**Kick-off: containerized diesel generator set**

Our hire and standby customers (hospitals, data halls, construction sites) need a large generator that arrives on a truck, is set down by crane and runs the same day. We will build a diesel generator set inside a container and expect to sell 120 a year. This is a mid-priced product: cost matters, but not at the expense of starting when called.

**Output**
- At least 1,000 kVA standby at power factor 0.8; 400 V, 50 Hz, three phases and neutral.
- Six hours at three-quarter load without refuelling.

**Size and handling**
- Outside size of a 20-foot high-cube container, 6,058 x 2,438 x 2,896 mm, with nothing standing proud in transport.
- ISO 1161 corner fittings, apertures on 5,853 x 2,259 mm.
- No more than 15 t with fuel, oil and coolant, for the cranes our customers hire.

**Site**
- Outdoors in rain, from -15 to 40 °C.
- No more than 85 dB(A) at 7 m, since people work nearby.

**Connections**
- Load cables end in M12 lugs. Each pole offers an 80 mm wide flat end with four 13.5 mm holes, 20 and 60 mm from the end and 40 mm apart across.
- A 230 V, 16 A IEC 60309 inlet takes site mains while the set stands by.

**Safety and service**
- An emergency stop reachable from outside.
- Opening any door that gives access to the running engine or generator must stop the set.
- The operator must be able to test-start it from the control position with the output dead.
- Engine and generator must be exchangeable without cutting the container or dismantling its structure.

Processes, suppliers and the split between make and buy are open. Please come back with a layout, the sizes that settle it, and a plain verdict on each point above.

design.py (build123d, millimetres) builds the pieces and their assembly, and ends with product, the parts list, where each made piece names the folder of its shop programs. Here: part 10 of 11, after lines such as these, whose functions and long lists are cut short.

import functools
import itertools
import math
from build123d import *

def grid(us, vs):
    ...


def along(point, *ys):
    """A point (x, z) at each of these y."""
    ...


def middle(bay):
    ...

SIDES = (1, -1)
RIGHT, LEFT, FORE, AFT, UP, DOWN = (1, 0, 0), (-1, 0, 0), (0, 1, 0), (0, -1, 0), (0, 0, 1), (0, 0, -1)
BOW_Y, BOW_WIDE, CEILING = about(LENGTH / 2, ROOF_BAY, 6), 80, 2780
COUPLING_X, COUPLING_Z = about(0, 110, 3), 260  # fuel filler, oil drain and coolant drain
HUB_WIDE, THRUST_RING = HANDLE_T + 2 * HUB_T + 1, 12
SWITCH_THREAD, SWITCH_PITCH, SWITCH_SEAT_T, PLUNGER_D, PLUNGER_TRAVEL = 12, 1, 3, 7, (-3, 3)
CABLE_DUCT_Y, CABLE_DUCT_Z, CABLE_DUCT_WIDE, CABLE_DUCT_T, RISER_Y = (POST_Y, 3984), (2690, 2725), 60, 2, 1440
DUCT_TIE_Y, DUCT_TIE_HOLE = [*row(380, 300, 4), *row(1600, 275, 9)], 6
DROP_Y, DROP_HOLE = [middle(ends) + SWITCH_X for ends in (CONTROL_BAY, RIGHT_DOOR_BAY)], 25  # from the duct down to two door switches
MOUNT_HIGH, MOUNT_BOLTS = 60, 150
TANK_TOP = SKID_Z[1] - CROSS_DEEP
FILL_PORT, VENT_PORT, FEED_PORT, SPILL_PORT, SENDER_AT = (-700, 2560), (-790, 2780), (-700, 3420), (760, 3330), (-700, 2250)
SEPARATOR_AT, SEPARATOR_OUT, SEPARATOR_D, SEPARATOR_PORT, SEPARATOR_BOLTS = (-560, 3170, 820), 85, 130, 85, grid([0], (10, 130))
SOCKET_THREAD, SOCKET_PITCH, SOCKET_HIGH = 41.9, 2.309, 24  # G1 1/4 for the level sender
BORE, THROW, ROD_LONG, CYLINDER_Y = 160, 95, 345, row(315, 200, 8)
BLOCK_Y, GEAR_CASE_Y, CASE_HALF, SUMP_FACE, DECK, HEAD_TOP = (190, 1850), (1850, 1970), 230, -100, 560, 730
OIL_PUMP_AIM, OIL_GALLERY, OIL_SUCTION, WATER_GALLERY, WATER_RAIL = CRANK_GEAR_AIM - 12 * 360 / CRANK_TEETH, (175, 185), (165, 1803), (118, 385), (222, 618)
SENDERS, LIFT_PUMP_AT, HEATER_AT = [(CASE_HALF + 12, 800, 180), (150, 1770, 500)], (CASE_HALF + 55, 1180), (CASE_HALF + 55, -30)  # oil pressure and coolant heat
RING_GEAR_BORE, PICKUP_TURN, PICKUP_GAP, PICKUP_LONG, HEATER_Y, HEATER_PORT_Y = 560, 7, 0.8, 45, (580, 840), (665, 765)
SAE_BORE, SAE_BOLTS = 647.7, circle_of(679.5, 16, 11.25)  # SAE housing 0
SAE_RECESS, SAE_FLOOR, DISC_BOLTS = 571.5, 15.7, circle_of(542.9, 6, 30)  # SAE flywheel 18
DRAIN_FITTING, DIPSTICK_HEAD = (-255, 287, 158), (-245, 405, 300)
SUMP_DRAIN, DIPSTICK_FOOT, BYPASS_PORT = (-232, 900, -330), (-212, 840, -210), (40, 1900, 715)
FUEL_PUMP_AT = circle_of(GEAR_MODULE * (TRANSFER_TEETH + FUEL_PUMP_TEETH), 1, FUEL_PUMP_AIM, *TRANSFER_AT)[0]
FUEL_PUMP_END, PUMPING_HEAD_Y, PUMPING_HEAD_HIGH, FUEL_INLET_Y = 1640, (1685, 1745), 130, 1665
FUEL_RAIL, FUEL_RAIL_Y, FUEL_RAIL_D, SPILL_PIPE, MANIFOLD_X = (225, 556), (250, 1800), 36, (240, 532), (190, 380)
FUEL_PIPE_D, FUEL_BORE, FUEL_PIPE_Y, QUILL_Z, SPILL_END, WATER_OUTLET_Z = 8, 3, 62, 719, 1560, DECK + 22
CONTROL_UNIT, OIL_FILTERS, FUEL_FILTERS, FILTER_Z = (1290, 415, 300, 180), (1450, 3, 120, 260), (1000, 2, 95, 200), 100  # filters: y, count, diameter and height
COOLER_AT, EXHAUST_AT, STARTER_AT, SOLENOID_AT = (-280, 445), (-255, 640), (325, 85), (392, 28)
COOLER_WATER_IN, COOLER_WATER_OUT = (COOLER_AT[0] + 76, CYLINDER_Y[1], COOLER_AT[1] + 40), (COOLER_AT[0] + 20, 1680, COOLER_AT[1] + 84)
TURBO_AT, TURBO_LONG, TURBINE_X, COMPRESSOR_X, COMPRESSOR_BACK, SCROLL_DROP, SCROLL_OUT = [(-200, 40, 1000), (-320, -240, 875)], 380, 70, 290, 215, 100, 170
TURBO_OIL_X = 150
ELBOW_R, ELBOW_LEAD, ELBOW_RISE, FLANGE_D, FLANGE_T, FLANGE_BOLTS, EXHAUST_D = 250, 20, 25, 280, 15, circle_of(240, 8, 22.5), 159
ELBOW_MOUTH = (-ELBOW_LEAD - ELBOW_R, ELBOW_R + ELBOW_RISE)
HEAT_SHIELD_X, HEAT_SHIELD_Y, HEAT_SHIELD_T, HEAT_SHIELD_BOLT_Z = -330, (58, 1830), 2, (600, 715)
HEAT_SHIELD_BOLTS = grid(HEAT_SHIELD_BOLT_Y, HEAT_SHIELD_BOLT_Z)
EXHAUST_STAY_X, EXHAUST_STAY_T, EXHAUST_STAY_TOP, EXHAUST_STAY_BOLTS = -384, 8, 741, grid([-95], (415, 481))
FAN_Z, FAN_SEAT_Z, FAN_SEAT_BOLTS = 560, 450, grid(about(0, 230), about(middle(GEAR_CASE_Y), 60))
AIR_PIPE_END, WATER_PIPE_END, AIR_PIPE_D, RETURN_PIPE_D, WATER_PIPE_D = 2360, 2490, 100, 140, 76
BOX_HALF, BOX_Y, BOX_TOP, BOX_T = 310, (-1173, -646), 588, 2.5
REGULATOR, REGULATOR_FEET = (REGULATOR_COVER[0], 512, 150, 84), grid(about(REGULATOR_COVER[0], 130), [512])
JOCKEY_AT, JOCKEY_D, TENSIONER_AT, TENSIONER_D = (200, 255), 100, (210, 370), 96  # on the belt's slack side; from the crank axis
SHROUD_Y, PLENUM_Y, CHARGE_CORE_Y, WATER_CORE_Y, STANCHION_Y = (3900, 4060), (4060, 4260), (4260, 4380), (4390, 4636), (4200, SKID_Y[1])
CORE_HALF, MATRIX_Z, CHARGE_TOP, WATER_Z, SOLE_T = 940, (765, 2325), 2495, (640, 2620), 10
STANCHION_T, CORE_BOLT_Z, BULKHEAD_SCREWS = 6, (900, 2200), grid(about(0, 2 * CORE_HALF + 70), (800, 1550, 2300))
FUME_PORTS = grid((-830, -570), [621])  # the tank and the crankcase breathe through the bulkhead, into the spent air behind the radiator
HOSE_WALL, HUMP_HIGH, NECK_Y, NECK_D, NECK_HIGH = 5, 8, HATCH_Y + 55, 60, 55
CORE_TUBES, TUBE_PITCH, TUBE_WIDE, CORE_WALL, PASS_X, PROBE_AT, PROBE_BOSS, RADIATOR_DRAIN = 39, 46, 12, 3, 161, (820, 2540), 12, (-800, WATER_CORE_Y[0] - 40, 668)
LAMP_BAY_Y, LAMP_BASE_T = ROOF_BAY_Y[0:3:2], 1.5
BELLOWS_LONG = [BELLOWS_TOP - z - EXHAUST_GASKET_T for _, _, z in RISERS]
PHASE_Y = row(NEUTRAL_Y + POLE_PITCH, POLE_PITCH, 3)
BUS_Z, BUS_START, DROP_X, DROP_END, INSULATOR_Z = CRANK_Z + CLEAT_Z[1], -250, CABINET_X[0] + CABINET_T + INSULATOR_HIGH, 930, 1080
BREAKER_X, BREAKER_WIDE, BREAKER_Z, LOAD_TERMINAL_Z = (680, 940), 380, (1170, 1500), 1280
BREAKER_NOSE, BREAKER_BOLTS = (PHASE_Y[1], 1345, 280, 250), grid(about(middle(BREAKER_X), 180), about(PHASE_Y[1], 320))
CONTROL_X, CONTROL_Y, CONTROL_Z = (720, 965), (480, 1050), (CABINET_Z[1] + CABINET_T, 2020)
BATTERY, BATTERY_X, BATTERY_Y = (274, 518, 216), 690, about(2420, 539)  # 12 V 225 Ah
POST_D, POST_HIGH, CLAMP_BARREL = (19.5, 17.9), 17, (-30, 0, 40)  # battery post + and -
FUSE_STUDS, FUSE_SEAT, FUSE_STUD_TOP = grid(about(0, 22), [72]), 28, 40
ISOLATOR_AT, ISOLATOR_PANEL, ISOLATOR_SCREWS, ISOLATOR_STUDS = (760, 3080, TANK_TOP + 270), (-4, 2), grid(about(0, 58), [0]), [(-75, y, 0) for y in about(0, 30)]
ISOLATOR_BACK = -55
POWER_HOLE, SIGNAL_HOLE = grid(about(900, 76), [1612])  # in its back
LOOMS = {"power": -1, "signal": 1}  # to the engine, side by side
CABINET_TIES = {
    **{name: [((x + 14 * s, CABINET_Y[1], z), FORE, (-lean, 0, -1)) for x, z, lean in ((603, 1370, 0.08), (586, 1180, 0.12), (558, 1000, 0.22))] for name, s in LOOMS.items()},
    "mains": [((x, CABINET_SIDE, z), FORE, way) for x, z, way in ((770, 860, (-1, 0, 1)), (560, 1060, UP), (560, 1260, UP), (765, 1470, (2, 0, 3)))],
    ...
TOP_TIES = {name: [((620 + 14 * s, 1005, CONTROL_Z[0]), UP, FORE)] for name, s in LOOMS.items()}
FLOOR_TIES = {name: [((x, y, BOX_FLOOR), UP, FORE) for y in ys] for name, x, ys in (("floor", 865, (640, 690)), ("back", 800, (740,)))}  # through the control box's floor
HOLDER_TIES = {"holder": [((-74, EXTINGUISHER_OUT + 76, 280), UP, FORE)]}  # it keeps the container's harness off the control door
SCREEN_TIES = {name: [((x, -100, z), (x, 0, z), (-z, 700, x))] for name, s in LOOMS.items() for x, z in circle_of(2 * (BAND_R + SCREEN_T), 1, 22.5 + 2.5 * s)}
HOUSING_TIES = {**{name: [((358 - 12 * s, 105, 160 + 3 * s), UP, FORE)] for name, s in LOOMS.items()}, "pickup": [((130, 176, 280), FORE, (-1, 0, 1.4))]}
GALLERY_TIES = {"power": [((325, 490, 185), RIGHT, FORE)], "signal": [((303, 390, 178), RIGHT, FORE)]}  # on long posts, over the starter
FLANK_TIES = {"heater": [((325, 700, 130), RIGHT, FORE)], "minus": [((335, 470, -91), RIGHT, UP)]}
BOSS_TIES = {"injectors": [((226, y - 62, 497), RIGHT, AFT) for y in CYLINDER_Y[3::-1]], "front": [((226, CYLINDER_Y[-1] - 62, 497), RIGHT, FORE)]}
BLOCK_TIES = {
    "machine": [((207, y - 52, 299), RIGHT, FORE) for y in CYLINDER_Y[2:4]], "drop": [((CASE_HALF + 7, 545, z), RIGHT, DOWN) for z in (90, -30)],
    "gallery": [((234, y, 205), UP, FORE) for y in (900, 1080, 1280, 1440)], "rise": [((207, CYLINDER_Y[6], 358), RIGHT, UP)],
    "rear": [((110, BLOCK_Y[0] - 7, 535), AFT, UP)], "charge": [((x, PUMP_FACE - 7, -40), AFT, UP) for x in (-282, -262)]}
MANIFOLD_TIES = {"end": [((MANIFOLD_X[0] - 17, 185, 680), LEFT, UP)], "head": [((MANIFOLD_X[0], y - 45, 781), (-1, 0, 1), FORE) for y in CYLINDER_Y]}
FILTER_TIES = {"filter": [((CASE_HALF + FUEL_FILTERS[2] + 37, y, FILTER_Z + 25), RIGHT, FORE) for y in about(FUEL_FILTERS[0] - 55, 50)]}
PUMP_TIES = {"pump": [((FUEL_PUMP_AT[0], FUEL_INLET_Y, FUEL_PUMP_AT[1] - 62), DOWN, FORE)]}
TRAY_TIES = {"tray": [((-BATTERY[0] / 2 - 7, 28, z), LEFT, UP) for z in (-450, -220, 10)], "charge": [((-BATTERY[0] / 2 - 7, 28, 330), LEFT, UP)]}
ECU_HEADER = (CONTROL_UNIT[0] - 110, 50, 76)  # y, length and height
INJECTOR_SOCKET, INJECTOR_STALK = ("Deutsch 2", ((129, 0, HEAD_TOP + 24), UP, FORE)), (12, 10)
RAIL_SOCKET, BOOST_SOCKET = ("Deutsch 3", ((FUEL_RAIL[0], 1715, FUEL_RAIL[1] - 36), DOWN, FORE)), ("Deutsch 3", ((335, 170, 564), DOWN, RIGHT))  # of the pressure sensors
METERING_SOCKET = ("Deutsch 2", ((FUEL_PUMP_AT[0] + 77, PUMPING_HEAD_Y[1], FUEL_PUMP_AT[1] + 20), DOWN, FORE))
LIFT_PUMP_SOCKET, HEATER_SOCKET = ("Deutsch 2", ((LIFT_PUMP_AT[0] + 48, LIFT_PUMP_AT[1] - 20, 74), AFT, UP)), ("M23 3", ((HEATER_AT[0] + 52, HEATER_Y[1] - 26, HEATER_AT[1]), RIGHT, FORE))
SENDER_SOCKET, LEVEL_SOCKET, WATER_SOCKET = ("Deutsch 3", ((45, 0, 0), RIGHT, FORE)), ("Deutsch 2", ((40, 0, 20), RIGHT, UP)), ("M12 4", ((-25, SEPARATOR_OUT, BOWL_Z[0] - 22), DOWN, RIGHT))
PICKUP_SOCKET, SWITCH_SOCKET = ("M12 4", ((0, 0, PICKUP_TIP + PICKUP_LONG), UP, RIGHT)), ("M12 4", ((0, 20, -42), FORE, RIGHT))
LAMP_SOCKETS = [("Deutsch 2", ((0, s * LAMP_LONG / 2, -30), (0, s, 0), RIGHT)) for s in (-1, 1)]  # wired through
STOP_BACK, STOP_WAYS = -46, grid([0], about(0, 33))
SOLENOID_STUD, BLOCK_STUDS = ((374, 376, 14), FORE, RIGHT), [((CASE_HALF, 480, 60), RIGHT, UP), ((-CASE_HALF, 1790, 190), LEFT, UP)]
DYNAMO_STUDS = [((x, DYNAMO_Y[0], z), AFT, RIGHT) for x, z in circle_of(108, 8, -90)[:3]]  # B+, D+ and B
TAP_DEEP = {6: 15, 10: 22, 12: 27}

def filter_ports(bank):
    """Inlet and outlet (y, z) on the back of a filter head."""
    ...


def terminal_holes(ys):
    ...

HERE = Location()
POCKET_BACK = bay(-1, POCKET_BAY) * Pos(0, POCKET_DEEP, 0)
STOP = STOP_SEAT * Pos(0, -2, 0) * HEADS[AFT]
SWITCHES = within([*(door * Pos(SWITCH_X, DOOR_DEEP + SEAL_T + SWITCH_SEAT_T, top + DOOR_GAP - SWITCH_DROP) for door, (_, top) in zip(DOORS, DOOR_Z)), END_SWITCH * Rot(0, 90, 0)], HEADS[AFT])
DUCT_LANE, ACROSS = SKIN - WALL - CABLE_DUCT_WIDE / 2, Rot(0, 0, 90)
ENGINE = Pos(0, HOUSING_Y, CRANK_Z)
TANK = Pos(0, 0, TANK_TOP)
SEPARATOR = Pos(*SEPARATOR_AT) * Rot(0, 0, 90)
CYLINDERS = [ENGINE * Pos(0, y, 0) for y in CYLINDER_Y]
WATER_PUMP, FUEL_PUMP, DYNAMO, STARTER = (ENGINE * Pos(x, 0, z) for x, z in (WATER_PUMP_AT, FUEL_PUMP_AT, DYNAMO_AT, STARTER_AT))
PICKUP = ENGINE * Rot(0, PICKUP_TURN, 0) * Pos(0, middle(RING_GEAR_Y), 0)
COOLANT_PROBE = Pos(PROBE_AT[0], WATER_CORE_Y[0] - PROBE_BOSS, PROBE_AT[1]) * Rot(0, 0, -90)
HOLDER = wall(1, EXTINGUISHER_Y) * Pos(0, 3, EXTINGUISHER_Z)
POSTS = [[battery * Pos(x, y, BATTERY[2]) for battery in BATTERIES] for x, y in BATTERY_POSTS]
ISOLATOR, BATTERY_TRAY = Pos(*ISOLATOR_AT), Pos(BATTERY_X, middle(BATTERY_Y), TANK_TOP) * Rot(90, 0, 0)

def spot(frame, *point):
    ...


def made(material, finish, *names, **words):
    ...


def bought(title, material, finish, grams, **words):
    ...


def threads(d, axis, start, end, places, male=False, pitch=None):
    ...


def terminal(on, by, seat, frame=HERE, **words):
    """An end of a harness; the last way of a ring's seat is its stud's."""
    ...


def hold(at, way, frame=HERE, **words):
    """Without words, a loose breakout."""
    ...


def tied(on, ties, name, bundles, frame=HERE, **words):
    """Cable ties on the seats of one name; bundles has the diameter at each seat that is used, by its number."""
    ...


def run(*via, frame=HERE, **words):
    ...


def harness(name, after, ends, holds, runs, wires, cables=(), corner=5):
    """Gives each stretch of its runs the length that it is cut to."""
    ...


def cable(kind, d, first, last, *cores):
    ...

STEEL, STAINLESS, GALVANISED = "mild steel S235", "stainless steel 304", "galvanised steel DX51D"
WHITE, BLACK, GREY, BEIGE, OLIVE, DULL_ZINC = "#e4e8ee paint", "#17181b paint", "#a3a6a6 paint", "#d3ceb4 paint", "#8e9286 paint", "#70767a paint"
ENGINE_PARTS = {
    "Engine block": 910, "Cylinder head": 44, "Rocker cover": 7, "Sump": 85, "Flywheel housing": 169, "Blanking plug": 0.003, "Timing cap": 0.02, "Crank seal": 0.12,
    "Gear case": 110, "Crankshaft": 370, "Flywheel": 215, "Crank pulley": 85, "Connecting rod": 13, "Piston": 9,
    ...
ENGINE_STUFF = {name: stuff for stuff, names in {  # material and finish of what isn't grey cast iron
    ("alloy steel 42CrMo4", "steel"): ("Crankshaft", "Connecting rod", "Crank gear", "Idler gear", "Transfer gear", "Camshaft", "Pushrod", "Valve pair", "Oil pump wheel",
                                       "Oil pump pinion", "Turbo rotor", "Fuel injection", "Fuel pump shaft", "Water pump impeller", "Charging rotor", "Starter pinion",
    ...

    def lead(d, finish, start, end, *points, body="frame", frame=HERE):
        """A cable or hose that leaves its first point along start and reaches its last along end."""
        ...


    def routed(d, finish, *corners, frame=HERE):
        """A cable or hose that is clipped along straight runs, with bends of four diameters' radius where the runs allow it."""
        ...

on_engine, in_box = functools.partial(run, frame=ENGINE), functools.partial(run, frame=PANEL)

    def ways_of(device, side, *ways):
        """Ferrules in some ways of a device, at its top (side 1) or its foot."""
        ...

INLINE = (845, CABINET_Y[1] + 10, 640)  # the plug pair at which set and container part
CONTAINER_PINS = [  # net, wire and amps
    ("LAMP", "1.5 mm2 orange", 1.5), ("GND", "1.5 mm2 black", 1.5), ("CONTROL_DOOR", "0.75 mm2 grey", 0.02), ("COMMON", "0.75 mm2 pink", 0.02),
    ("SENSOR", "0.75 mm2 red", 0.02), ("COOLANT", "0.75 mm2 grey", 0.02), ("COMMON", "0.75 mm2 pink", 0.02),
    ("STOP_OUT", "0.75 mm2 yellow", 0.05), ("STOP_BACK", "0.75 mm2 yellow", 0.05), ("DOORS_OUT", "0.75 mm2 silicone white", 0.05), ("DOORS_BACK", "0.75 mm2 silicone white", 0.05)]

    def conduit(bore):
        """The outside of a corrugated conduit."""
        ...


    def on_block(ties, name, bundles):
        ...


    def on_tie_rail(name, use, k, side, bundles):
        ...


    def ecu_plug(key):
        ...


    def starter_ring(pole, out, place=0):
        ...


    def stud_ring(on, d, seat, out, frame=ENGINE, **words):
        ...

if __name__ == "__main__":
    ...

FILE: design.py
    def engine_harnesses():
        """The engine's own: one to the injectors and the boost sensor, one to the other sensors and the pump's metering valve."""
        def sensor(net, plug, first, name, count=3):
            return [(f"{net}_{use}", f"{plug}.{first + k}", f"{name}.{k + 1}", f"0.75 mm2 PTFE {colour}", 0.02) for k, (use, colour) in enumerate((("SIGNAL", "white"), ("RETURN", "black"), ("5V", "red"))[:count])]

        braided = functools.partial(on_engine, cover="grey braid")
        injectors = {f"injector {k}": terminal("Fuel injection-1", *INJECTOR_SOCKET, place) for k, place in enumerate(CYLINDERS, 1)}
        trunk, over = on_block(BOSS_TIES, "injectors", [11.5] * 4), tied("Inlet manifold-1", MANIFOLD_TIES, "head", (11, 10.4, 9.7, 9, 8, 7, 6, 5), ENGINE)
        yield harness("Injectors", "Engine block", {"ECU A": ecu_plug("A"), "ECU B": ecu_plug("B"), "boost": terminal("Inlet manifold-1", *BOOST_SOCKET, ENGINE), **injectors},
                      {"join": hold((240, 1020, 478), (0, -1, 0.2), ENGINE), "part": hold((260, 190, 461), RIGHT, ENGINE), **trunk, **over}
                      | on_block(BLOCK_TIES, "rear", [11]) | tied("Inlet manifold-1", MANIFOLD_TIES, "end", [11], ENGINE),
                      [braided("ECU A", "join"), braided("ECU B", "join", *trunk, "part"), braided("part", (315, 174, 492), "boost"),
                       braided("part", (200, 174, 455), (135, 172, 468), "rear 1", "end 1", *over), *(braided(tie, (150, y - 8, HEAD_TOP + 72), name) for tie, name, y in zip(over, injectors, CYLINDER_Y))],
                      [*((f"INJECTOR_{k + 1}{pole}", f"ECU {'AB'[k // 4]}.{2 * (k % 4) + pin}", f"{name}.{pin}", f"1.5 mm2 PTFE {colour}", 2)
                         for k, name in enumerate(injectors) for pin, pole, colour in ((1, "+", "white"), (2, "-", "blue"))), *sensor("BOOST", "ECU A", 10, "boost")])

        senders = {name: terminal(f"Sender-{k}", *SENDER_SOCKET, ENGINE * Pos(*at)) for k, (name, at) in enumerate(zip(("oil", "coolant"), SENDERS), 1)}
        yield harness("Engine sensors", "Engine block",
                      {"ECU D": ecu_plug("D"), "rail": terminal("Fuel injection-1", *RAIL_SOCKET, ENGINE, keyed="key B"), "metering": terminal("Fuel injection-1", *METERING_SOCKET, ENGINE), **senders},
                      {"part": hold((238, ECU_HEADER[0], 225), FORE, ENGINE)} | on_block(BLOCK_TIES, "gallery", (4.4, 4.4, 6, 6)) | on_block(BLOCK_TIES, "rise", [5.4]) | on_block(BOSS_TIES, "front", [5.4])
                      | tied("Fuel injection-1", PUMP_TIES, "pump", [4.3], ENGINE),
                      [braided("ECU D", "part"), braided("part", "gallery 2", "gallery 1", (290, 850, 215), (345, 822, 192), "oil"), braided("part", "gallery 3", "gallery 4", (218, 1505, 270), "rise 1", (222, 1545, 465), "front 1"),
                       braided("gallery 4", "pump 1", (395, 1730, 280), "metering"), braided("front 1", (230, 1682, 478), (228, 1702, 464), "rail"), braided("front 1", (255, 1720, 490), (255, 1760, 498), "coolant")],
                      [*sensor("OIL", "ECU D", 1, "oil"), *sensor("RAIL", "ECU D", 4, "rail"), *sensor("HEAT", "ECU D", 7, "coolant", 2),
                       ("METERING+", "ECU D.11", "metering.1", "0.75 mm2 PTFE orange", 1.5), ("METERING-", "ECU D.12", "metering.2", "0.75 mm2 PTFE blue", 1.5)])

    def engine_looms():
        """Two conduits leave the control box, and hang in a loop between the cabinet and the sprung set: one for power, one for signals."""
        def way_out(name, hole, bore):
            s, (y, z), bundle = LOOMS[name], hole, conduit(bore)
            holds = {f"{label} {key.split()[1]}": tie for label, on, ties, frame in (
                ("top", "Cabinet top-1", TOP_TIES, HERE), ("wall", "Cabinet body-1", CABINET_TIES, HERE), ("screen", "Right outlet screen-1", SCREEN_TIES, ENGINE),
                ("housing", "Flywheel housing-1", HOUSING_TIES, ENGINE), ("block", "Engine block-1", GALLERY_TIES, ENGINE)) for key, tie in tied(on, ties, name, [bundle] * 3, frame).items()}
            return holds | {"mouth": hold((CONTROL_X[0] + 12, y, z - 6), LEFT)}, [
                "mouth", (660 + 10 * s, y + 12 - 6 * s, z - 12), "top 1", (618 + 14 * s, 1110, 1525), "wall 1", "wall 2", "wall 3", (520 + 12 * s, 1078, 890),
                spot(ENGINE, 448, -500, -185 - 12 * s), spot(ENGINE, 420, -300 - 9 * s, -30 + 9 * s), "screen 1", spot(ENGINE, 368 - 12 * s, 0, 188 + 6 * s), "housing 1"]

        holds, trunk = way_out("power", POWER_HOLE, 19)
        feed = terminal("Fused clamp-1", "ring M6", ((*FUSE_STUDS[0], FUSE_SEAT), LEFT, UP), POSTS[0][0], after="Fused clamp-1")
        yield harness("Power loom", "Cabinet bolt",
                      {"X1": ways_of("X1", -1, 6, 7, 8), "X2 supply": ways_of("X2", -1, 3, 4), "X2 loads": ways_of("X2", -1, 8, 9, 10), "fuse": feed, "minus": starter_ring(1, (2, 0, -1), 3),
                       "solenoid": stud_ring("Starter-1", 5, SOLENOID_STUD, DOWN), "heater": terminal("Jacket heater-1", *HEATER_SOCKET, ENGINE), "pump": terminal("Fuel filters-1", *LIFT_PUMP_SOCKET, ENGINE)},
                      holds | on_block(FLANK_TIES, "heater", [conduit(13)]) | tied("Fuel filters-1", FILTER_TIES, "filter", [conduit(8)] * 2, ENGINE) | tied("Control box-1", FLOOR_TIES, "back", [8.5])
                      | {"branch": hold((364, 165, 171), (-0.15, 1, 0), ENGINE), "starter": hold((447, 320, 45), (0, 1, -1.5), ENGINE)},
                      [run(*trunk, "branch", cover="conduit 19"), run("mouth", "X2 supply"), run("mouth", "X2 loads"), run("mouth", (790, 835, 1585), "back 1", (784, 668, 1595), "X1"),
                       on_engine("branch", (420, 216, 145), (443, 280, 97), "starter", cover="conduit 13"), on_engine("branch", (348, 290, 172), "block 1", "heater 1", cover="conduit 13"),
                       on_engine("starter", (440, 372, 15), (432, 400, -50), (480, 365, -240), "fuse", cover="sleeve"),
                       on_engine("starter", (448, 375, 35), (420, 440, 90), "minus", cover="sleeve"),
                       on_engine("starter", (436, 335, -25), (400, 360, -55), "solenoid", cover="sleeve"), on_engine("heater 1", (400, 785, 105), (465, 812, 20), "heater"),
                       on_engine("heater 1", "filter 1", "filter 2", "pump", cover="conduit 8")],
                      [("BATTERY", "fuse.1", "X2 supply.3", "6 mm2 silicone red", 16), ("GND", "minus.1", "X2 supply.4", "6 mm2 silicone black", 16),
                       ("START", "X2 loads.8", "solenoid.1", "1.5 mm2 black", 4), ("PUMP", "X2 loads.9", "pump.1", "1.5 mm2 orange", 3), ("GND", "X2 loads.10", "pump.2", "1.5 mm2 black", 3)],
                      [cable("3x2.5 silicone cable", 8.5, "X1", "heater", ("PE", 6, 3, "green-yellow", 0), ("AUX_N", 7, 2, "blue", 13), ("AUX_L", 8, 1, "brown", 13))])

        holds, trunk = way_out("signal", SIGNAL_HOLE, 15)
        across, onward = on_tie_rail("across", "Tank rail", 0, 1, dict.fromkeys((5, 7, 9), conduit(8))), on_tie_rail("along", "Tank rail", 1, 1, dict.fromkeys((1, 3, 5, 7, 9), conduit(8)))
        yield harness("Signal loom", "Cabinet bolt",
                      {"X2 a": ways_of("X2", -1, *range(11, 16)), "X2 b": ways_of("X2", -1, *range(16, 21)), "ECU C": ecu_plug("C"), "pickup": terminal("Speed pickup-1", *PICKUP_SOCKET, PICKUP),
                       "level": terminal("Level sender-1", *LEVEL_SOCKET, TANK * Pos(*SENDER_AT, SOCKET_HIGH)), "water": terminal("Water separator-1", *WATER_SOCKET, SEPARATOR),
                       "D+": stud_ring("Charging alternator-1", 6, DYNAMO_STUDS[1], (1, 0, -2), DYNAMO)},
                      holds | across | onward | tied("Flywheel housing-1", HOUSING_TIES, "pickup", [conduit(7)], ENGINE) | on_block(BLOCK_TIES, "machine", [conduit(13)] * 2)
                      | on_block(BLOCK_TIES, "drop", [conduit(8)] * 2) | on_block(BLOCK_TIES, "charge", {2: conduit(8)})
                      | {"branch": hold((334, 200, 175), (-0.15, 1, 0), ENGINE), "tank": hold((250, 535, 285), (-0.5, 1, 0.4), ENGINE)},
                      [run(*trunk, "branch", "block 1", spot(ENGINE, 305, 442, 205), spot(ENGINE, 285, 475, 255), "tank", cover="conduit 15"), run("mouth", "X2 a"), run("mouth", "X2 b"),
                       on_engine("branch", (280, 186, 172), (221, 180, 192), (166, 176, 240), "pickup 1", (85, 155, 380), (62, 122, 435), "pickup", cover="conduit 7"),
                       on_engine("tank", "machine 1", "machine 2", "ECU C", cover="conduit 13"),
                       run("tank", spot(ENGINE, 258, 545, 180), "drop 1", "drop 2", (262, 2225, 910), (310, 2232, 660), (220, 2238, 500), *across, (-400, 2280, 472), *onward,
                           (-360, 3400, 560), (-275, 3500, 850), "charge 2", "D+", cover="conduit 8"),
                       run("across 9", (-390, 2240, 492), (-500, 2245, 530), "level", cover="conduit 8"),
                       run("along 7", (-412, 3025, 472), (-420, 3065, 496), (-520, 3090, 492), (-645, 3145, 490), "water", cover="conduit 8", dressed=True)],
                      [("RUN", "X2 a.11", "ECU C.1", "1.5 mm2 orange", 6), ("GND", "X2 a.12", "ECU C.2", "1.5 mm2 black", 6), ("EXCITE", "X2 a.13", "D+.1", "0.75 mm2 orange", 0.2),
                       ("FUEL", "X2 a.14", "level.1", "0.75 mm2 grey", 0.02), ("COMMON", "X2 a.15", "level.2", "0.75 mm2 pink", 0.02),
                       ("WATER", "X2 b.16", "water.4", "0.75 mm2 grey", 0.02), ("COMMON", "X2 b.17", "water.3", "0.75 mm2 pink", 0.02)],
                      [cable("2x0.5 screened twisted pair", 5.5, "X2 b", "ECU C", ("CAN_H", 18, 3, "yellow", 0.02), ("CAN_L", 19, 4, "green", 0.02), ("SCREEN", 20, 5, "screen", 0)),
                       cable("2x0.5 screened twisted pair", 5.5, "ECU C", "pickup", ("SPEED+", 7, 1, "brown", 0.02), ("SPEED-", 8, 3, "blue", 0.02), ("SCREEN", 9, 2, "screen", 0))])

    def battery_cables():
        """The starter's cables carry 1,400 A for seconds, and otherwise the charge. Each bows between the skid and the sprung engine."""
        def single(name, net, first, last, kind, *via, holds=(), **words):
            return harness(name, "Isolator key", {"a": first, "b": last}, dict(holds), [run("a", *via, "b", **words)], [(net, "a.1", "b.1", kind, 55)])

        def clamp(copy, k, pole):
            return terminal(f"Battery-{k + 1}", "screw", (CLAMP_BARREL, UP, RIGHT), POSTS[pole][k], drawn=copy, mm2=70)

        isolator = [terminal("Battery isolator-1", "ring M12", ((ISOLATOR_BACK, y, z), out, LEFT), ISOLATOR) for (_, y, z), out in zip(ISOLATOR_STUDS, (UP, DOWN))]
        along_tray = tied("Battery tray-1", TRAY_TIES, "tray", [14] * 3, BATTERY_TRAY)
        yield single("Starter plus", "STARTER", clamp("Fused clamp-1", 0, 0), starter_ring(0, DOWN), "70 mm2 flex red", (520, 1975, 830), (420, 2060, 900))
        yield single("Battery link", "MIDDLE", clamp("Minus clamp-1", 0, 1), clamp("Plus clamp-1", 1, 0), "70 mm2 flex black", (575, middle(BATTERY_Y), 775))
        yield single("Battery minus", "MINUS", clamp("Minus clamp-2", 1, 1), isolator[0], "70 mm2 flex black", (630, 2980, 830))
        yield single("Starter minus", "GND", isolator[1], starter_ring(1, DOWN), "70 mm2 flex black", (660, 3090, 560), (550, 3020, 485), *along_tray, (450, 2280, 570), (355, 2165, 780), "minus 1",
                     holds=along_tray | on_block(FLANK_TIES, "minus", [14]), cover="green sleeve")
        across, onward = (on_tie_rail(name, "Tank rail", k, -1, dict.fromkeys(stations, conduit(10))) for k, (name, stations) in enumerate((("across", (2, 4, 6, 9)), ("along", (1, 4, 6, 8, 10)))))
        yield single("Charge plus", "DYNAMO", terminal("Fused clamp-1", "ring M6", ((*FUSE_STUDS[1], FUSE_SEAT), FORE, UP), POSTS[0][0], mm2=16),
                     stud_ring("Charging alternator-1", 6, DYNAMO_STUDS[0], (1, 0, -2), DYNAMO, mm2=16), "16 mm2 silicone red",
                     (590, 2075, 715), (522, 2080, 665), (524, 2040, 540), "tray 1", (500, 2200, 475), *across, (-413, 2270, 474), *onward, (-400, 3430, 570), (-305, 3495, 850), "charge 1", cover="conduit 10",
                     holds=across | onward | on_block(BLOCK_TIES, "charge", [conduit(10)]) | {"tray 1": tied("Battery tray-1", TRAY_TIES, "charge", [conduit(10)], BATTERY_TRAY)["charge 1"]})
        yield single("Charge minus", "GND", stud_ring("Charging alternator-1", 6, DYNAMO_STUDS[2], UP, DYNAMO, mm2=16), stud_ring("Engine block-1", 8, BLOCK_STUDS[1], UP), "16 mm2 silicone black",
                     spot(ENGINE, -290, 1820, 255))
        yield single("Block bond", "GND", stud_ring("Engine block-1", 8, BLOCK_STUDS[0], UP), starter_ring(1, LEFT, 4.5), "16 mm2 silicone grey", spot(ENGINE, 262, 472, 118))

    def container_wiring():
        """From the plug on the cabinet up the stop pillar and along the duct. The switches of the end door and the engine doors lie in one loop."""
        def in_conduit(bore, *via):
            return run(*via, cover=f"conduit {bore}")

        floor = CABLE_DUCT_Z[0] + CABLE_DUCT_T
        switches = {name: terminal(f"Door switch-{k}", *SWITCH_SOCKET, place) for k, (name, place) in enumerate(zip(("control door", "right door", "left door", "end door"), SWITCHES), 1)}
        lamps = [[terminal(f"Ceiling lamp-{k}", *plug, Pos(0, y, CEILING - 1)) for plug in LAMP_SOCKETS] for k, y in enumerate(LAMP_BAY_Y, 1)]
        ends = {"set": terminal("Cabinet body-1", "Deutsch 12", (INLINE, RIGHT, UP), mates="Cabinet 24 V.container"), "lamp": lamps[0][0], **switches,
                "stop": terminal("Stop contact-1", "ferrule", ((0, 0, STOP_BACK), DOWN, FORE), STOP, pins={str(k): spot(STOP, *way, STOP_BACK) for k, way in enumerate(STOP_WAYS, 1)}),
                "coolant": terminal("Coolant probe-1", *SENDER_SOCKET, COOLANT_PROBE)}
        low, high = (on_tie_rail(name, "Riser rail", k, -1, dict.fromkeys(stations, conduit(13))) for k, (name, stations) in enumerate((("low", (1, 3, 5, 8)), ("high", (1, 3, 6, 9)))))
        duct = {f"duct {k}": hold((DUCT_LANE, y, floor + conduit(10) / 2), FORE, tie="Cable duct-1") for k, y in enumerate(DUCT_TIE_Y, 1)}
        forks = {name: hold((DUCT_LANE, y, floor + 14), FORE) for name, y in zip(("riser", "control drop", "right drop"), (RISER_Y, *DROP_Y))}
        header = on_tie_rail("header", "Header rail", 0, 1, dict.fromkeys((2, 4, 6, 8), conduit(10)))
        right, left = on_tie_rail("right", "Ceiling rail", 0, 1, {2: conduit(10), **dict.fromkeys((4, 7, 9), conduit(7))}), on_tie_rail("left", "Ceiling rail", 1, 1, dict.fromkeys((2, 4, 7, 9), conduit(7)))
        ladder = on_tie_rail("ladder", "Ladder rail", 0, 1, dict.fromkeys((9, 10), conduit(7)))
        holds = tied("Cabinet body-1", CABINET_TIES, "container", [conduit(13)]) | tied("Extinguisher holder-1", HOLDER_TIES, "holder", [conduit(13)], HOLDER)
        holds |= low | high | duct | forks | header | right | left | ladder
        runs = [in_conduit(13, "set", "container 1", (1015, 1130, 625), (972, 1440, 585), "holder 1", *low, *high, "riser"),
                in_conduit(7, "low 5", (1130, 1460, 1205), (1050, 1525, 1255), "stop"),
                in_conduit(10, *list(header)[::-1], (1085, 270, 2750), *sorted(duct | forks, key=lambda name: holds[name]["at"][1]), (1085, 3920, 2742), (995, 4070, 2755), "right 2"),
                in_conduit(7, "control drop", "control door"), in_conduit(7, "right drop", "right door"), in_conduit(7, "right 2", (825, 4170, 2680), (820, 4230, 2560), "coolant"),
                in_conduit(7, "header 8", (235, 235, 2790), (215, 175, 2700), "end door"), in_conduit(8, "header 8", (120, 275, 2825), (10, 350, 2758), "lamp"),
                in_conduit(7, *right, *left, (-1050, 4040, 2735), "ladder 10", "ladder 9", (-1082, 3900, 2440), (-1073, 3750, 2390), "left door")]
        pins = ["lamp.1", "lamp.2", "control door.3", "control door.4", "coolant.1", "coolant.3", "coolant.2", "stop.1", "stop.2", "end door.3", "left door.4"]
        yield harness("Container", "Door switch", ends, holds, runs, [
            *((net, f"set.{k}", pin, kind, amps) for k, ((net, kind, amps), pin) in enumerate(zip(CONTAINER_PINS, pins), 1)),
            ("DOORS_A", "end door.4", "right door.3", "0.75 mm2 silicone white", 0.05), ("DOORS_B", "right door.4", "left door.3", "0.75 mm2 silicone white", 0.05)])
        between = on_tie_rail("tie", "Lamp rail", 0, 1, dict.fromkeys((2, 4, 7, 9), conduit(8)))
        yield harness("Lamp link", "Ceiling screw", {"a": lamps[0][1], "b": lamps[1][0]}, between, [in_conduit(8, "a", *between, "b")],
                      [(net, f"a.{k}", f"b.{k}", kind, amps / 2) for k, (net, kind, amps) in enumerate(CONTAINER_PINS[:2], 1)])

    def fuel_hoses():
        """Filler; tank to separator, lift pump, filters and high-pressure pump; and the spill back to the tank."""
        hose, lid, lift = functools.partial(routed, 20, "black rubber"), TANK_TOP + 60, spot(ENGINE, *LIFT_PUMP_AT, -20)
        inlet, outlet = (spot(SEPARATOR, s * SEPARATOR_PORT, SEPARATOR_OUT, 0) for s in SIDES)
        dirty, clean = ((CASE_HALF + x, y, FILTER_Z + 50) for x, (y, _) in zip((28, FUEL_FILTERS[2] / 2 + 22), filter_ports(FUEL_FILTERS)))
        yield lead(32, "black rubber", RIGHT, DOWN, spot(POCKET_BACK, COUPLING_X[1], 42, COUPLING_Z), (-985, 2560, 350), (-985, 2560, 560), (-845, 2560, 700), (*FILL_PORT, TANK_TOP + 60))
        yield hose((*FEED_PORT, TANK_TOP + 60), (*FEED_PORT, inlet[2]), (inlet[0], inlet[1] + 30, inlet[2]), inlet)
        yield hose(outlet, (outlet[0], lift[1], outlet[2]), (outlet[0], lift[1], lid), (*lift[:2], lid), lift)
        yield lead(14, "black rubber", UP, DOWN, (*LIFT_PUMP_AT, 120), (280, 1130, 215), (262, 985, 225), dirty, frame=ENGINE)
        yield lead(14, "black rubber", UP, LEFT, clean, (320, 1140, 240), (440, 1520, 330), (485, 1620, 395), (FUEL_PUMP_AT[0] + 95, FUEL_INLET_Y, FUEL_PUMP_AT[1] + 60), frame=ENGINE)
        yield lead(14, "black rubber", FORE, DOWN, spot(ENGINE, SPILL_PIPE[0], SPILL_END, SPILL_PIPE[1]), (300, 3285, 1530), (500, 3260, 1420), (540, 3260, 1000), (700, 3300, 720), (*SPILL_PORT, TANK_TOP + 60))

    def fume_hoses():
        """The tank's vent ends in a swan neck; the crankcase's hose falls all the way."""
        (vent, crankcase), beyond, (x, y, z) = FUME_PORTS, STANCHION_Y[1] + 100, spot(ENGINE, -393, middle(GEAR_CASE_Y), 370)
        neck = [(vent[0] + u, beyond, vent[1] + v) for u, v in ((0, 280), (200, 280), (200, 160))]
        yield routed(25, "black rubber", (*VENT_PORT, TANK_TOP + 60), (*VENT_PORT, vent[1]), *along(vent, VENT_PORT[1] + 200, beyond), *neck)
        yield routed(22, "black rubber", (x, y, z), (crankcase[0], y, z), (crankcase[0], y, crankcase[1] + 60), *along(crankcase, PLENUM_Y[1], beyond), (crankcase[0], beyond, TANK_TOP))

    def oil_and_water_hoses():
        hose, (x, y, z) = functools.partial(lead, frame=ENGINE), DRAIN_FITTING
        (u, v, w), (p, q, r) = ((a + TURBO_OIL_X, b, c) for a, b, c in TURBO_AT)
        # Oil from the cooler to both turbochargers, and their drains; dipstick
        yield hose(10, "steel", RIGHT, DOWN, (COOLER_AT[0] + 100, 70, COOLER_AT[1]), (-100, 0, 520), (-105, -50, 760), (-70, -55, 1000), (u, v - 45, w + 110), (u, v, w + 58))
        yield hose(10, "steel", UP, DOWN, (-105, -50, 760), (-150, -120, 880), (p, q + 45, r + 110), (p, q, r + 58))
        yield hose(24, "black rubber", (-1, -1, -0.3), UP, (x, y - 110, z), (-300, 140, 142), (-375, 20, 160), (-405, -95, 245), (-370, -160, 380), (-260, -190, 500), (p + 10, q, 640), (p, q, r - 58))
        yield hose(16, "black rubber", DOWN, (-1, -1, -1), (u, v, w - 58), (-85, -10, 885), (-110, -80, 800), (-130, -130, 620), (-260, -190, 500))
        yield hose(8, "black rubber", LEFT, AFT, DIPSTICK_FOOT, (-275, 810, -140), (-285, 720, 20), (-270, 558, 208), DIPSTICK_HEAD, (-240, 300, 300), (-238, 235, 296))
        # Coolant through the oil cooler and the jacket heater
        yield hose(22, "black rubber", RIGHT, RIGHT, COOLER_WATER_IN, (-185, *COOLER_WATER_IN[1:]))
        yield hose(22, "black rubber", (0, 1, 0.6), RIGHT, COOLER_WATER_OUT, (-245, 1760, 560), (-200, 1860, 660), (-100, *BYPASS_PORT[1:]), BYPASS_PORT)
        for at in HEATER_PORT_Y:
            yield hose(22, "black rubber", UP, LEFT, (HEATER_AT[0], at, HEATER_AT[1] + 40), (HEATER_AT[0] - 10, at, 175), (240, at, 360), (150, at, WATER_GALLERY[1]))
        # Drains of sump and radiator, to the service pocket
        yield lead(25, "black rubber", RIGHT, RIGHT, spot(POCKET_BACK, COUPLING_X[2], 42, COUPLING_Z), (-990, 2450, 340), (-990, 2450, 580), (-880, 2450, 680), spot(ENGINE, *SUMP_DRAIN))
        yield lead(25, "black rubber", RIGHT, FORE, spot(POCKET_BACK, COUPLING_X[0], 42, COUPLING_Z), (-930, 2850, 260), (-900, 3600, 260), (-990, 3900, 560), (-850, 4100, 700), RADIATOR_DRAIN)

    product = {
        "name": "Containerized diesel generator set, 1,100 kVA",
        "yearly": 120,
        "pieces": {
            **{f"{level} {hand} corner": bought(f"ISO 1161 corner fitting, {level.lower()} {hand}", "cast steel", WHITE, 11000) for level, hand in grid(("Bottom", "Top"), ("right", "left"))},
            **made(STEEL, WHITE, "Bottom rail", "Top rail", "Door sill", "Door header", "Header plate", "Right post", "Left post", "Post channel", "Hinge lug",
                   "Roof bow", "Roof panel", "Roof plate", "Roof gland", "Hatch rim", "Filler hatch", "Roof pad", "Broad pillar", "Slim pillar", "Stop pillar", "Stop pocket", "Service pocket",
                   "Right panel", "Left panel", "Pocket panel", "Transom panel", "Door lintel", "Right louvre sill", "Left louvre sill", "Right louvre head",
                   "Left louvre head", "Vent sill", "Vent head", "Vent blade", "Ladder well", "Ladder cap", "Ladder rung"),
            **made(STEEL, BLACK, "Crossmember", "Floor bearer", "Floor plate", "Splitter pad"),
            # Bolts are of class 8.8, those of the coupling 10.9. All go in with thread-locking compound, but for those of the copper joints, which have conical washers,
            # and those of the exhaust, which resist heat and go in with nickel paste.
            "Button screw": {"bought": "ISO7380 M6x16", "finish": "zinc steel"},
            "Sheet screw": {"bought": "ISO7045 M5x12", "finish": "zinc steel"},
            "Panel bolt": {"bought": "ISO4017 M8x16"},
            "Fitting bolt": {"bought": "ISO4017 M10x20"},
            "Long fitting bolt": {"bought": "ISO4017 M10x35"},
            "Short flange bolt": {"bought": "ISO4017 M12x20"},
            "Long flange bolt": {"bought": "ISO4017 M12x35"},
            **made("rubber EPDM", "black rubber", "Hatch gasket", "Cable curtain"),
            **{name: bought("weld-in ball valve DN20 with wing handle, plug and hose tail", STEEL, "zinc steel", grams) for name, grams in (("Ball valve", 750), ("Valve ball", 130))},
            **made(STEEL, WHITE, "Right louvre seat", "Left louvre seat", "Right louvre frame", "Left louvre frame", "Right slot cover", "Left slot cover", "Right louvre blade",
                   "Left louvre blade", "Louvre cheek", "Leaf skin", "Lock stile", "Hinge stile", "Leaf rail", "Leaf cheek", "Leaf blade", "Top leaf blade", "Lap plate",
                   "Control door frame", "Engine door frame", "Control door rebate", "Engine door rebate", "Cross rebate", "Control door", "Engine door",
                   "Control door backing", "Engine door backing", "Control door back", "Engine door back", "Head rebate", "Switch bracket", "Cable duct"),
            **made("aluminium 5052-H32", WHITE, "Cable plate"),  # no steel ring round the single-core load cables
            **made(STEEL, "zinc steel", "Wide bracket", "Slim bracket"),
            **made("structural steel S355", "zinc steel", "Lock handle"),
            "Leaf gasket": bought("container door gasket, double lip, 7.4 m with vulcanised corners", "rubber EPDM", "black rubber", 5700),
            **made(STAINLESS, "stainless steel", "Hinge pin", "Data plate"),
            **made("PA6 cast", "black plastic", "Bar saddle"),
            "Cover fastener": bought("flush wing fastener M6", STAINLESS, "dark grey paint", 90, threads=threads(6, "Z", 0, -10, [(0, 0)], True)),
            "Right louvre mesh": bought("edged wire screen 899 x 2164, wire 1 at 10", STEEL, WHITE, 3300),
            "Left louvre mesh": bought("edged wire screen 1294 x 2164, wire 1 at 10", STEEL, WHITE, 4500),
            "Leaf mesh": bought("edged wire screen 876 x 2117, wire 1.2 at 10", STEEL, WHITE, 4400),
            "Hinge blade": bought("forged weld-on container hinge blade, bushed for a pin of 12", STEEL, WHITE, 1220),
            "Locking bar": bought("container lock rod 34 for high-cube doors, with cams and handle hub, galvanised", STEEL, "zinc steel", 7300),
            "Cam keeper": bought("forged weld-on container cam keeper", STEEL, GREY, 480),
            "Handle hasp": bought("container handle retainer with swivel catch", STEEL, DULL_ZINC, 330),
            "Handle catch": bought("container handle retainer with swivel catch", STEEL, "zinc steel", 140),
            "Handle rivet": {"bought": f"RIVET 10x{HUB_WIDE}"},
            "Control door seal": bought("self-adhesive hollow EPDM sponge seal 21 x 13, 5.4 m", "foam", "black rubber", 250),
            "Engine door seal": bought("self-adhesive hollow EPDM sponge seal 21 x 13, 5.8 m", "foam", "black rubber", 270),
            "Control door wool": bought("rock wool slab 30 x 950 x 1755", "rock wool", "#b9a66a paint", 2650),
            "Engine door wool": bought("rock wool slab 30 x 950 x 1975", "rock wool", "#b9a66a paint", 3350),
            "Window rubber": bought("H-section glazing rubber, endless", "rubber EPDM", "black rubber", 750),
            "Window pane": bought("toughened glass pane 474 x 364 x 5", "glass", "clear", 2100),
            "Hinge butt": bought("stainless strap hinge 190", STAINLESS, "stainless steel", 300),
            "Hinge strap": bought("stainless strap hinge 190", STAINLESS, "stainless steel", 380),
            "Latch case": bought("lever latch with detent and inside release", STAINLESS, "stainless steel", 500),
            "Latch lever": bought("lever latch with detent and inside release", STAINLESS, "stainless steel", 650),
            "Latch release": bought("lever latch with detent and inside release", STAINLESS, "stainless steel", 250),
            "Latch strike": bought("latch strike", STAINLESS, "stainless steel", 280),
            "Stop switch": bought("emergency stop switch 22 mm, 24 V 6 A, twist to release", "PA6", "yellow plastic", 30),
            "Stop contact": bought("emergency stop switch 22 mm, 24 V 6 A, twist to release", "PA6", "black plastic", 40),
            "Stop button": bought("emergency stop switch 22 mm, 24 V 6 A, twist to release", "PA6", "red plastic", 15),
            "Door switch": bought("door interlock limit switch with sprung plunger and M12 socket, 24 V 3 A, IP67", "zinc", "yellow paint", 140, threads=threads(SWITCH_THREAD, "Z", 0, 7, [(0, 0)], True, SWITCH_PITCH)),
            "Switch plunger": bought("door interlock limit switch with sprung plunger and M12 socket, 24 V 3 A, IP67", STAINLESS, "stainless steel", 10),
            **made(STEEL, BLACK, "Skid rail", "Skid beam", "Skid bearer", "Mount bar", "Sole bar", "Tank trough", "Tank end", "Far tank end", "Tank baffle", "Tank lid",
                   "Pedestal", "Pedestal foot", "Pedestal head", "Separator stand"),
            "Tank nipple": bought("weld-in hose nipple 25", STEEL, "zinc steel", 280),
            "Dip pipe": bought("weld-in hose nipple 25 with dip pipe", STEEL, "zinc steel", 680),
            "Sender socket": bought("weld-on half socket G1 1/4", STEEL, BLACK, 170, threads=threads(SOCKET_THREAD, "Z", 0, -SOCKET_HIGH, [(0, 0)], pitch=SOCKET_PITCH)),
            "Level sender": bought("screw-in fuel level sender G1 1/4, 24 V", STAINLESS, "stainless steel", 600, threads=threads(SOCKET_THREAD, "Z", 0, -20, [(0, 0)], True, SOCKET_PITCH)),
            "Filler neck": bought("weld-on filler neck 60", STEEL, BLACK, 1100, threads=threads(NECK_D, "Z", 3 * NECK_HIGH - 20, 3 * NECK_HIGH, [(0, 0)], True)),
            "Filler cap": bought("screw-on fuel cap 60", "aluminium A380", "aluminium", 130, threads=threads(NECK_D, "Z", -16, 0, [(0, 0)])),
            "Overfill valve": bought("weld-in overfill stop valve DN20 with float and hose nipple 25", STEEL, "zinc steel", 750),
            "Water separator": bought("fuel water separator 680 L/h, 30 um, with 24 V water probe", "aluminium A380", "#e6e3d8 paint", 4430, threads=threads(10, "Y", 0, 18, SEPARATOR_BOLTS)),
            "Mount": bought("capped rubber anti-vibration mount M16, 1,200 kg", STEEL, "chrome", 2400, threads=threads(16, "Z", MOUNT_HIGH, 25, [(0, 0)])),
            "Skid bolt": {"bought": "ISO4017 M16x25"},
            "Engine bolt": {"bought": "ISO4017 M16x45", "finish": "blackened steel"},
            **{name: bought("common-rail diesel engine, inline 8, 30.6 L, 950 kW at 1500 rpm, 24 V starter motor", *ENGINE_STUFF.get(name, ("cast iron", GREY)), 1000 * kg, threads={
                "Flywheel housing": threads(12, "Y", 0, 22, SAE_BOLTS) + threads(12, "X", EXHAUST_STAY_X, EXHAUST_STAY_X + 35, EXHAUST_STAY_BOLTS),
                "Exhaust manifold": threads(10, "X", HEAT_SHIELD_X, HEAT_SHIELD_X + TAP_DEEP[10], HEAT_SHIELD_BOLTS), "Flywheel": threads(16, "Y", SAE_FLOOR, SAE_FLOOR + 32, DISC_BOLTS),
                "Gear case": threads(16, "Z", FAN_SEAT_Z, FAN_SEAT_Z - 35, FAN_SEAT_BOLTS) + threads(12, "Y", GEAR_CASE_Y[1], GEAR_CASE_Y[1] - 15, [TENSIONER_AT]),
                **dict.fromkeys(("Exhaust elbow", "Rear exhaust elbow"), threads(12, "Z", ELBOW_MOUTH[1], ELBOW_MOUTH[1] - FLANGE_T, [(ELBOW_MOUTH[0] + x, y) for x, y in FLANGE_BOLTS]))}.get(name, []))
               for name, kg in ENGINE_PARTS.items()},
            **made(STEEL, BEIGE, "Heat shield", "Exhaust stay", "Long stay strap", "Short stay strap"),
            **made(STEEL, OLIVE, "Stator frame", "Drive ring", "Shield ring", "Core bar", "Alternator foot", "Foot gusset", "Lifting plate", "Right outlet screen", "Left outlet screen", "Cowl band", "Cowl end",
                   "Cowl flange", "Terminal box end", "Terminal box front", "Terminal box side", "Terminal box outlet", "Terminal box lid", "Regulator cover"),
            **made("cast iron", OLIVE, "End shield"), **made("cast iron", "#4f4b45 paint", "Adaptor"),
            **made("electrical steel M400-50A", "steel", "Stator core", "Rotor core", "Exciter stator", "Exciter rotor"),
            **made("copper winding", "copper", "Stator winding", "Pole coil", "Exciter field", "Exciter armature"),
            **made("steel C45", "steel", "Rotor shaft", "Coupling hub"),
            **made("structural steel S355", "blackened steel", "Coupling disc"),
            **made("aluminium A356", "aluminium", "Shaft fan"),
            **made("G10 laminate", "#8fa36a plastic", "Rectifier disc"),
            **made("copper ETP", "copper", "Damper plate", "Damper bar"),
            **made("copper ETP", "tin", "Rectifier plate"),
            **made("aluminium 6063-T6", "aluminium", "Coil wedge"),
            **{f"{name} circlip": bought(f"circlip DIN 471 {size}", "spring steel", "blackened steel", grams)
               for name, size, grams in (("Bearing", "100 x 3", 50), ("Disc", "80 x 2.5", 27), ("Fan", "60 x 2", 13), ("Pulley", "55 x 2", 11))},
            "Seat ring": {"bought": "ORING 213x4", "material": "rubber FKM"},
            "Wave washer": bought("wave spring washer 215 x 196, free height 7", "spring steel", "blackened steel", 45),
            "Fan wave washer": bought("wave spring washer 110 x 99, free height 5", "spring steel", "blackened steel", 9),
            "Voltage regulator": bought("automatic voltage regulator, 230 V in with fuse of 8 A, 95 V 6 A out", "PC V0", "#1f5a3a plastic", 400, threads=threads(6, "Y", BOX_Y[1], BOX_Y[1] - 16, REGULATOR_FEET)),
            "Stator lug": bought("twin crimp lug M12, 2 x 150 mm2", "copper", "tin", 210),
            "Tensioner arm": bought("sprung belt tensioner, 50 N m, with jockey pulley 100", "aluminium A380", "aluminium", 3200),
            "Jockey pulley": bought("sprung belt tensioner, 50 N m, with jockey pulley 100", STEEL, "blackened steel", 2400),
            "Rating plate": bought("self-adhesive rating plate 130 x 90", "aluminium 1050-H14", "#55585a paint", 16),
            "Lifting eye": bought("forged weld-on lifting eye 66 x 36, 1.5 t", "structural steel S355", OLIVE, 520),
            "Grille mesh": bought("edged wire screen 369 x 163, wire 1 at 5", STEEL, BLACK, 350),
            "Hub key": bought("parallel key DIN 6885 A 32 x 18 x 80", "steel C45", "steel", 330),
            "Shaft fan key": bought("parallel key DIN 6885 A 36 x 20 x 70", "steel C45", "steel", 350),
            "Plate screw": {"bought": "ISO7380 M5x20"},
            "Diode": bought("stud diode M8, 1200 V 70 A", "copper", "nickel", 20, threads=threads(8, "Z", 0, -11, [(0, 0)], True)),
            "Varistor": bought("stud varistor M5, 420 V", "copper", "blue plastic", 30, threads=threads(5, "Z", 0, -11, [(0, 0)], True)),
            **{name: {"bought": "BEARING 6320"} for name in ("Main bearing inner", "Main bearing outer")},
            "Hub bolt": {"bought": "ISO4017 M20x30"},
            "Flywheel bolt": {"bought": "ISO4017 M16x30"},
            "Shield bolt": {"bought": "ISO4017 M12x55"},
            **made("cast iron", GREY, "Fan housing", "Fan pulley"),
            **made("steel C45", "steel", "Fan shaft"),
            **made(STEEL, BLACK, "Right stanchion", "Left stanchion", "Radiator sole", "Fan plenum", "Fan shroud", "Shroud flange", "Fan guard", "Long guard rib", "Short guard rib", "Right belt guard", "Left belt guard"),
            **made(STEEL, WHITE, "Bulkhead", "Batten", "Silencer cradle"),
            **made(GALVANISED, "#d9d7c8 paint", "Right liner", "Left liner", "Pocket liner", "Ceiling sheet", "Service ceiling"),
            **made(STEEL, "#b4b6b8 paint", "Collector", "Collector lid", "Collector cap", "Silencer trough", "Silencer lid", "Silencer inlet", "Silencer end",
                   "Silencer baffle", "Silencer tube", "Tail pipe"),
            **{name: {"bought": "BEARING 6212"} for name in ("Fan bearing inner", "Fan bearing outer")},
            "Fan key": bought("parallel key DIN 6885 A 16 x 10 x 80", "steel C45", "steel", 95),
            "Fan belt": bought("ribbed belt 17 PL 2083", "rubber CR", "black rubber", 1300),
            "Charging belt": bought("ribbed belt 4 PK 1270", "rubber EPDM", "black rubber", 95),
            "Fan": bought("pusher fan impeller 1400, 8 blades", "PA6-GF30", "black plastic", 38000),
            "Charge cooler": bought("charge-air cooler core 1880 x 1740 x 120", "aluminium 3003-H14", "aluminium", 140000,
                                    threads=[t for s in SIDES for t in threads(12, "X", s * CORE_HALF, s * (CORE_HALF - 20), grid([middle(CHARGE_CORE_Y)], CORE_BOLT_Z))]),
            "Radiator": bought("radiator core 1880 x 1980 x 246 with tanks", "copper", BLACK, 360000, threads=[
                *(t for s in SIDES for t in threads(12, "X", s * CORE_HALF, s * (CORE_HALF - 20), grid([middle(WATER_CORE_Y)], CORE_BOLT_Z))),
                *threads(NECK_D, "Z", WATER_Z[1] + NECK_HIGH - 20, WATER_Z[1] + NECK_HIGH, [(0, NECK_Y)], True),
                *threads(12, "Y", WATER_CORE_Y[0] - PROBE_BOSS, WATER_CORE_Y[0] + CORE_WALL, [PROBE_AT], pitch=1.5)]),
            "Coolant probe": bought("coolant level probe M12 x 1.5, 24 V", "brass C360", "brass", 90, threads=threads(12, "X", 0, -16, [(0, 0)], True, 1.5)),
            "Pressure cap": bought("screw-on pressure cap 0.7 bar", "brass C260", "brass", 350, threads=threads(NECK_D, "Z", -16, 0, [(0, 0)])),
            "Charge hose": bought("double-hump silicone hose 100 x 240, four plies", "silicone", "#b03a24 plastic", 520),
            "Return hose": bought("double-hump silicone hose 140 x 240, four plies", "silicone", "#b03a24 plastic", 710),
            "Water hose": bought("double-hump coolant hose 76 x 240", "rubber EPDM", "black rubber", 400),
            **{f"{name} clip": bought(f"worm-drive hose clip {d + 2 * HOSE_WALL}", STAINLESS, "stainless steel", grams)
               for name, d, grams in (("Charge", AIR_PIPE_D, 60), ("Return", RETURN_PIPE_D, 75), ("Water", WATER_PIPE_D, 50))},
            **{name: bought(f"rock wool slab 80 x {size}", "rock wool", "#b9a66a paint", grams) for name, size, grams in (
                ("Right wool", "1355 x 2573", 16800), ("Left wool", "945 x 2573", 11700), ("Pocket wool", "850 x 2573", 10200), ("Roof wool", "965 x 2180", 10100),
                ("Service wool", "965 x 2180, pierced", 9200))},
            "Silencer wool": bought("basalt wool packing, 100 kg/m3", "rock wool", "#b9a66a paint", 31000),
            "Silencer lagging": bought("exhaust jacket of needled glass felt 40, 6.8 m2, faced with aluminised cloth, with lacing wire", "glass felt", "aluminium", 32000),
            **made(STEEL, GREY, "Splitter plate"), **made(GALVANISED, "zinc steel", "Splitter shell"),
            **made(STEEL, WHITE, "Extinguisher holder"),
            "Splitter wool": bought("rock wool slab 198 x 598 x 2550, faced with glass fleece", "rock wool", "#2e2f31 paint", 12300),
            "Ceiling lamp": bought("LED batten lamp 24 V 18 W, IP65, wired through between two sealed sockets", "PC V0", "white plastic", 900),
            "Extinguisher": bought("powder fire extinguisher 6 kg", STEEL, "#c0281e paint", 9300),
            **{name: bought(f"exhaust bellows DN150 x {long}, with a flange and a V-band end", STAINLESS, "stainless steel", grams)
               for name, long, grams in zip(("Short bellows", "Long bellows"), BELLOWS_LONG, (7900, 9500))},
            "Exhaust gasket": bought("exhaust gasket DN150 x 2, graphite on tanged stainless steel", "graphite", "blackened steel", 160),
            "Exhaust bolt": bought("hexagon screw M12 x 30, heat-resisting steel 1.4980", STAINLESS, "stainless steel", 42, threads=threads(12, "Z", 0, -30, [(0, 0)], male=True)),
            "Exhaust ferrule": bought("weld-on V-band flange 159", STEEL, "steel", 720),
            "Exhaust clamp": bought("V-band clip 159 with T-bolt", STAINLESS, "stainless steel", 190, flexible=True),
            "Silencer drain": bought("weld-on drain socket G1/2 with plug", STEEL, "steel", 190),
            "Gland packing": bought("braided graphite gland packing 12 x 12, 2.7 m", "graphite", "#3a3b3d paint", 430),
            "Rain cap collar": bought("clip-on exhaust rain cap 273", STEEL, "zinc steel", 400),
            "Rain cap flap": bought("clip-on exhaust rain cap 273", STEEL, "zinc steel", 1200),
            **made(STEEL, BEIGE, "Cabinet plinth", "Cabinet body", "Cabinet top", "Cabinet cover", "Curtain strip", "Breaker shelf", "Cable rail", "Bus duct", "Control box",
                   "Control panel"),
            **made(STEEL, BLACK, "Battery tray", "Tray pillar", "Battery strap"),
            **made("copper ETP", "tin", "Phase bar", "Neutral bar", "Load bar"),
            **made("copper ETP", "tin", "Star bar", folder="phase_bar"),
            **made("GPO-3 laminate", "#a8322a plastic", "Bus cleat", "Bus insulator"),
            "Flexible link": bought("laminated copper expansion connector 80 x 10, 1600 A, press-welded ends", "copper ETP", "copper", 2500),
            "Duct seal": bought("self-adhesive EPDM sponge seal 15 x 15, 1.7 m", "foam", "black rubber", 70),
            "Bulkhead seal": bought("self-adhesive EPDM sponge seal 30 x 48, 9.5 m", "foam", "black rubber", 1950),
            "Breaker": bought("air circuit breaker, 3 poles, 400 V 2000 A 50 kA, 24 V motor and shunt trip", "BMC", "#3c3f44 plastic", 48000, threads=[
                *threads(12, "Z", BUS_Z, BUS_Z - 20, terminal_holes(PHASE_Y)), *threads(12, "Z", LOAD_TERMINAL_Z, LOAD_TERMINAL_Z + 20, terminal_holes(PHASE_Y)),
                *threads(10, "Z", BREAKER_Z[0], BREAKER_Z[0] + 20, BREAKER_BOLTS)]),
            "Current transformer": bought("current transformer 2000/5 A with bar clip", "PC V0", "black plastic", 650),
            "Controller": bought("generator set controller 24 V 8 W, with CAN, pluggable terminals and a lamp output of 2 A", "PC V0", "#23262b plastic", 750),
            "Fuel gauge": bought("fuel gauge, meter 72, 24 V", "PC V0", "#23262b plastic", 180),
            "Controller clip": bought("panel frame clip 220 x 160", "PA6", "black plastic", 60),
            "Gauge clip": bought("panel frame clip 68 x 68", "PA6", "black plastic", 30),
            "Panel lamp": bought("signal lamp 22 mm, 24 V 0.5 W with panel clip", "PC V0", "#23262b plastic", 25),
            "Battery": bought("lead-acid starter battery 12 V 225 Ah", "PP", "black plastic", 58000),
            **made(STEEL, BEIGE, "Gear plate"), **made(STEEL, BLACK, "Isolator bracket"), **made("copper ETP", "tin", "Earth bar"),
            "Tie rail": bought("slotted hat rail for cable ties, 50 x 15 x 1000", STEEL, "zinc steel", 1200),
            "Side grommet": bought("grommet 50 for sheet of 2 to 2.5", "rubber EPDM", "black rubber", 9),
            "Mains inlet": bought("panel inlet IEC 60309, 230 V 16 A, 2P + E, IP44", "PA6 V0", "blue plastic", 110),
            "DIN rail": bought("slotted DIN rail 35 x 7.5 x 450", STEEL, "zinc steel", 150),
            "Trunking": bought("self-adhesive slotted trunking 40 x 60 x 450", "PVC", "#8b8f94 plastic", 140),
            "Miniature breaker": bought("miniature circuit breaker C16, 1 pole, 230 V AC or 60 V DC, with rail clip", "PA6 V0", "#dcdcd6 plastic", 115),
            "Mains breaker": bought("residual-current circuit breaker C16, 30 mA, 1 pole + N, 230 V, with rail clip", "PA6 V0", "#dcdcd6 plastic", 210),
            "Sensing breaker": bought("miniature circuit breaker C2, 3 poles, 400 V 25 kA, with rail clip", "PA6 V0", "#dcdcd6 plastic", 345),
            **made("FR4", "green plastic", "Relay board"),
            **{name: bought("carrier for a board 100 x 110, with rail clip", "PA6 V0", "#3d7a4c plastic", grams) for name, grams in (("Board carrier", 75), ("Carrier end", 5))},
            "Battery charger": bought("battery charger, 230 V in, 24 V 5 A out, with rail clip", "PC V0", "#23262b plastic", 520),
            "Terminal strip": bought("terminal block, 20 ways with plug-in bridges and earth ways, 6 mm2 or twin ferrule, 800 V 41 A, with rail clip", "PA6 V0", "#a9a79c plastic", 300),
            "Shorting block": bought("test terminal block for current transformers, 5 ways with shorting slides, 6 mm2 or twin ferrule, with rail clip", "PA6 V0", "#a9a79c plastic", 110),
            "Safety relay": bought("safety relay for stop button and door switches, 24 V 6 A, with rail clip", "PC V0", "yellow plastic", 320),
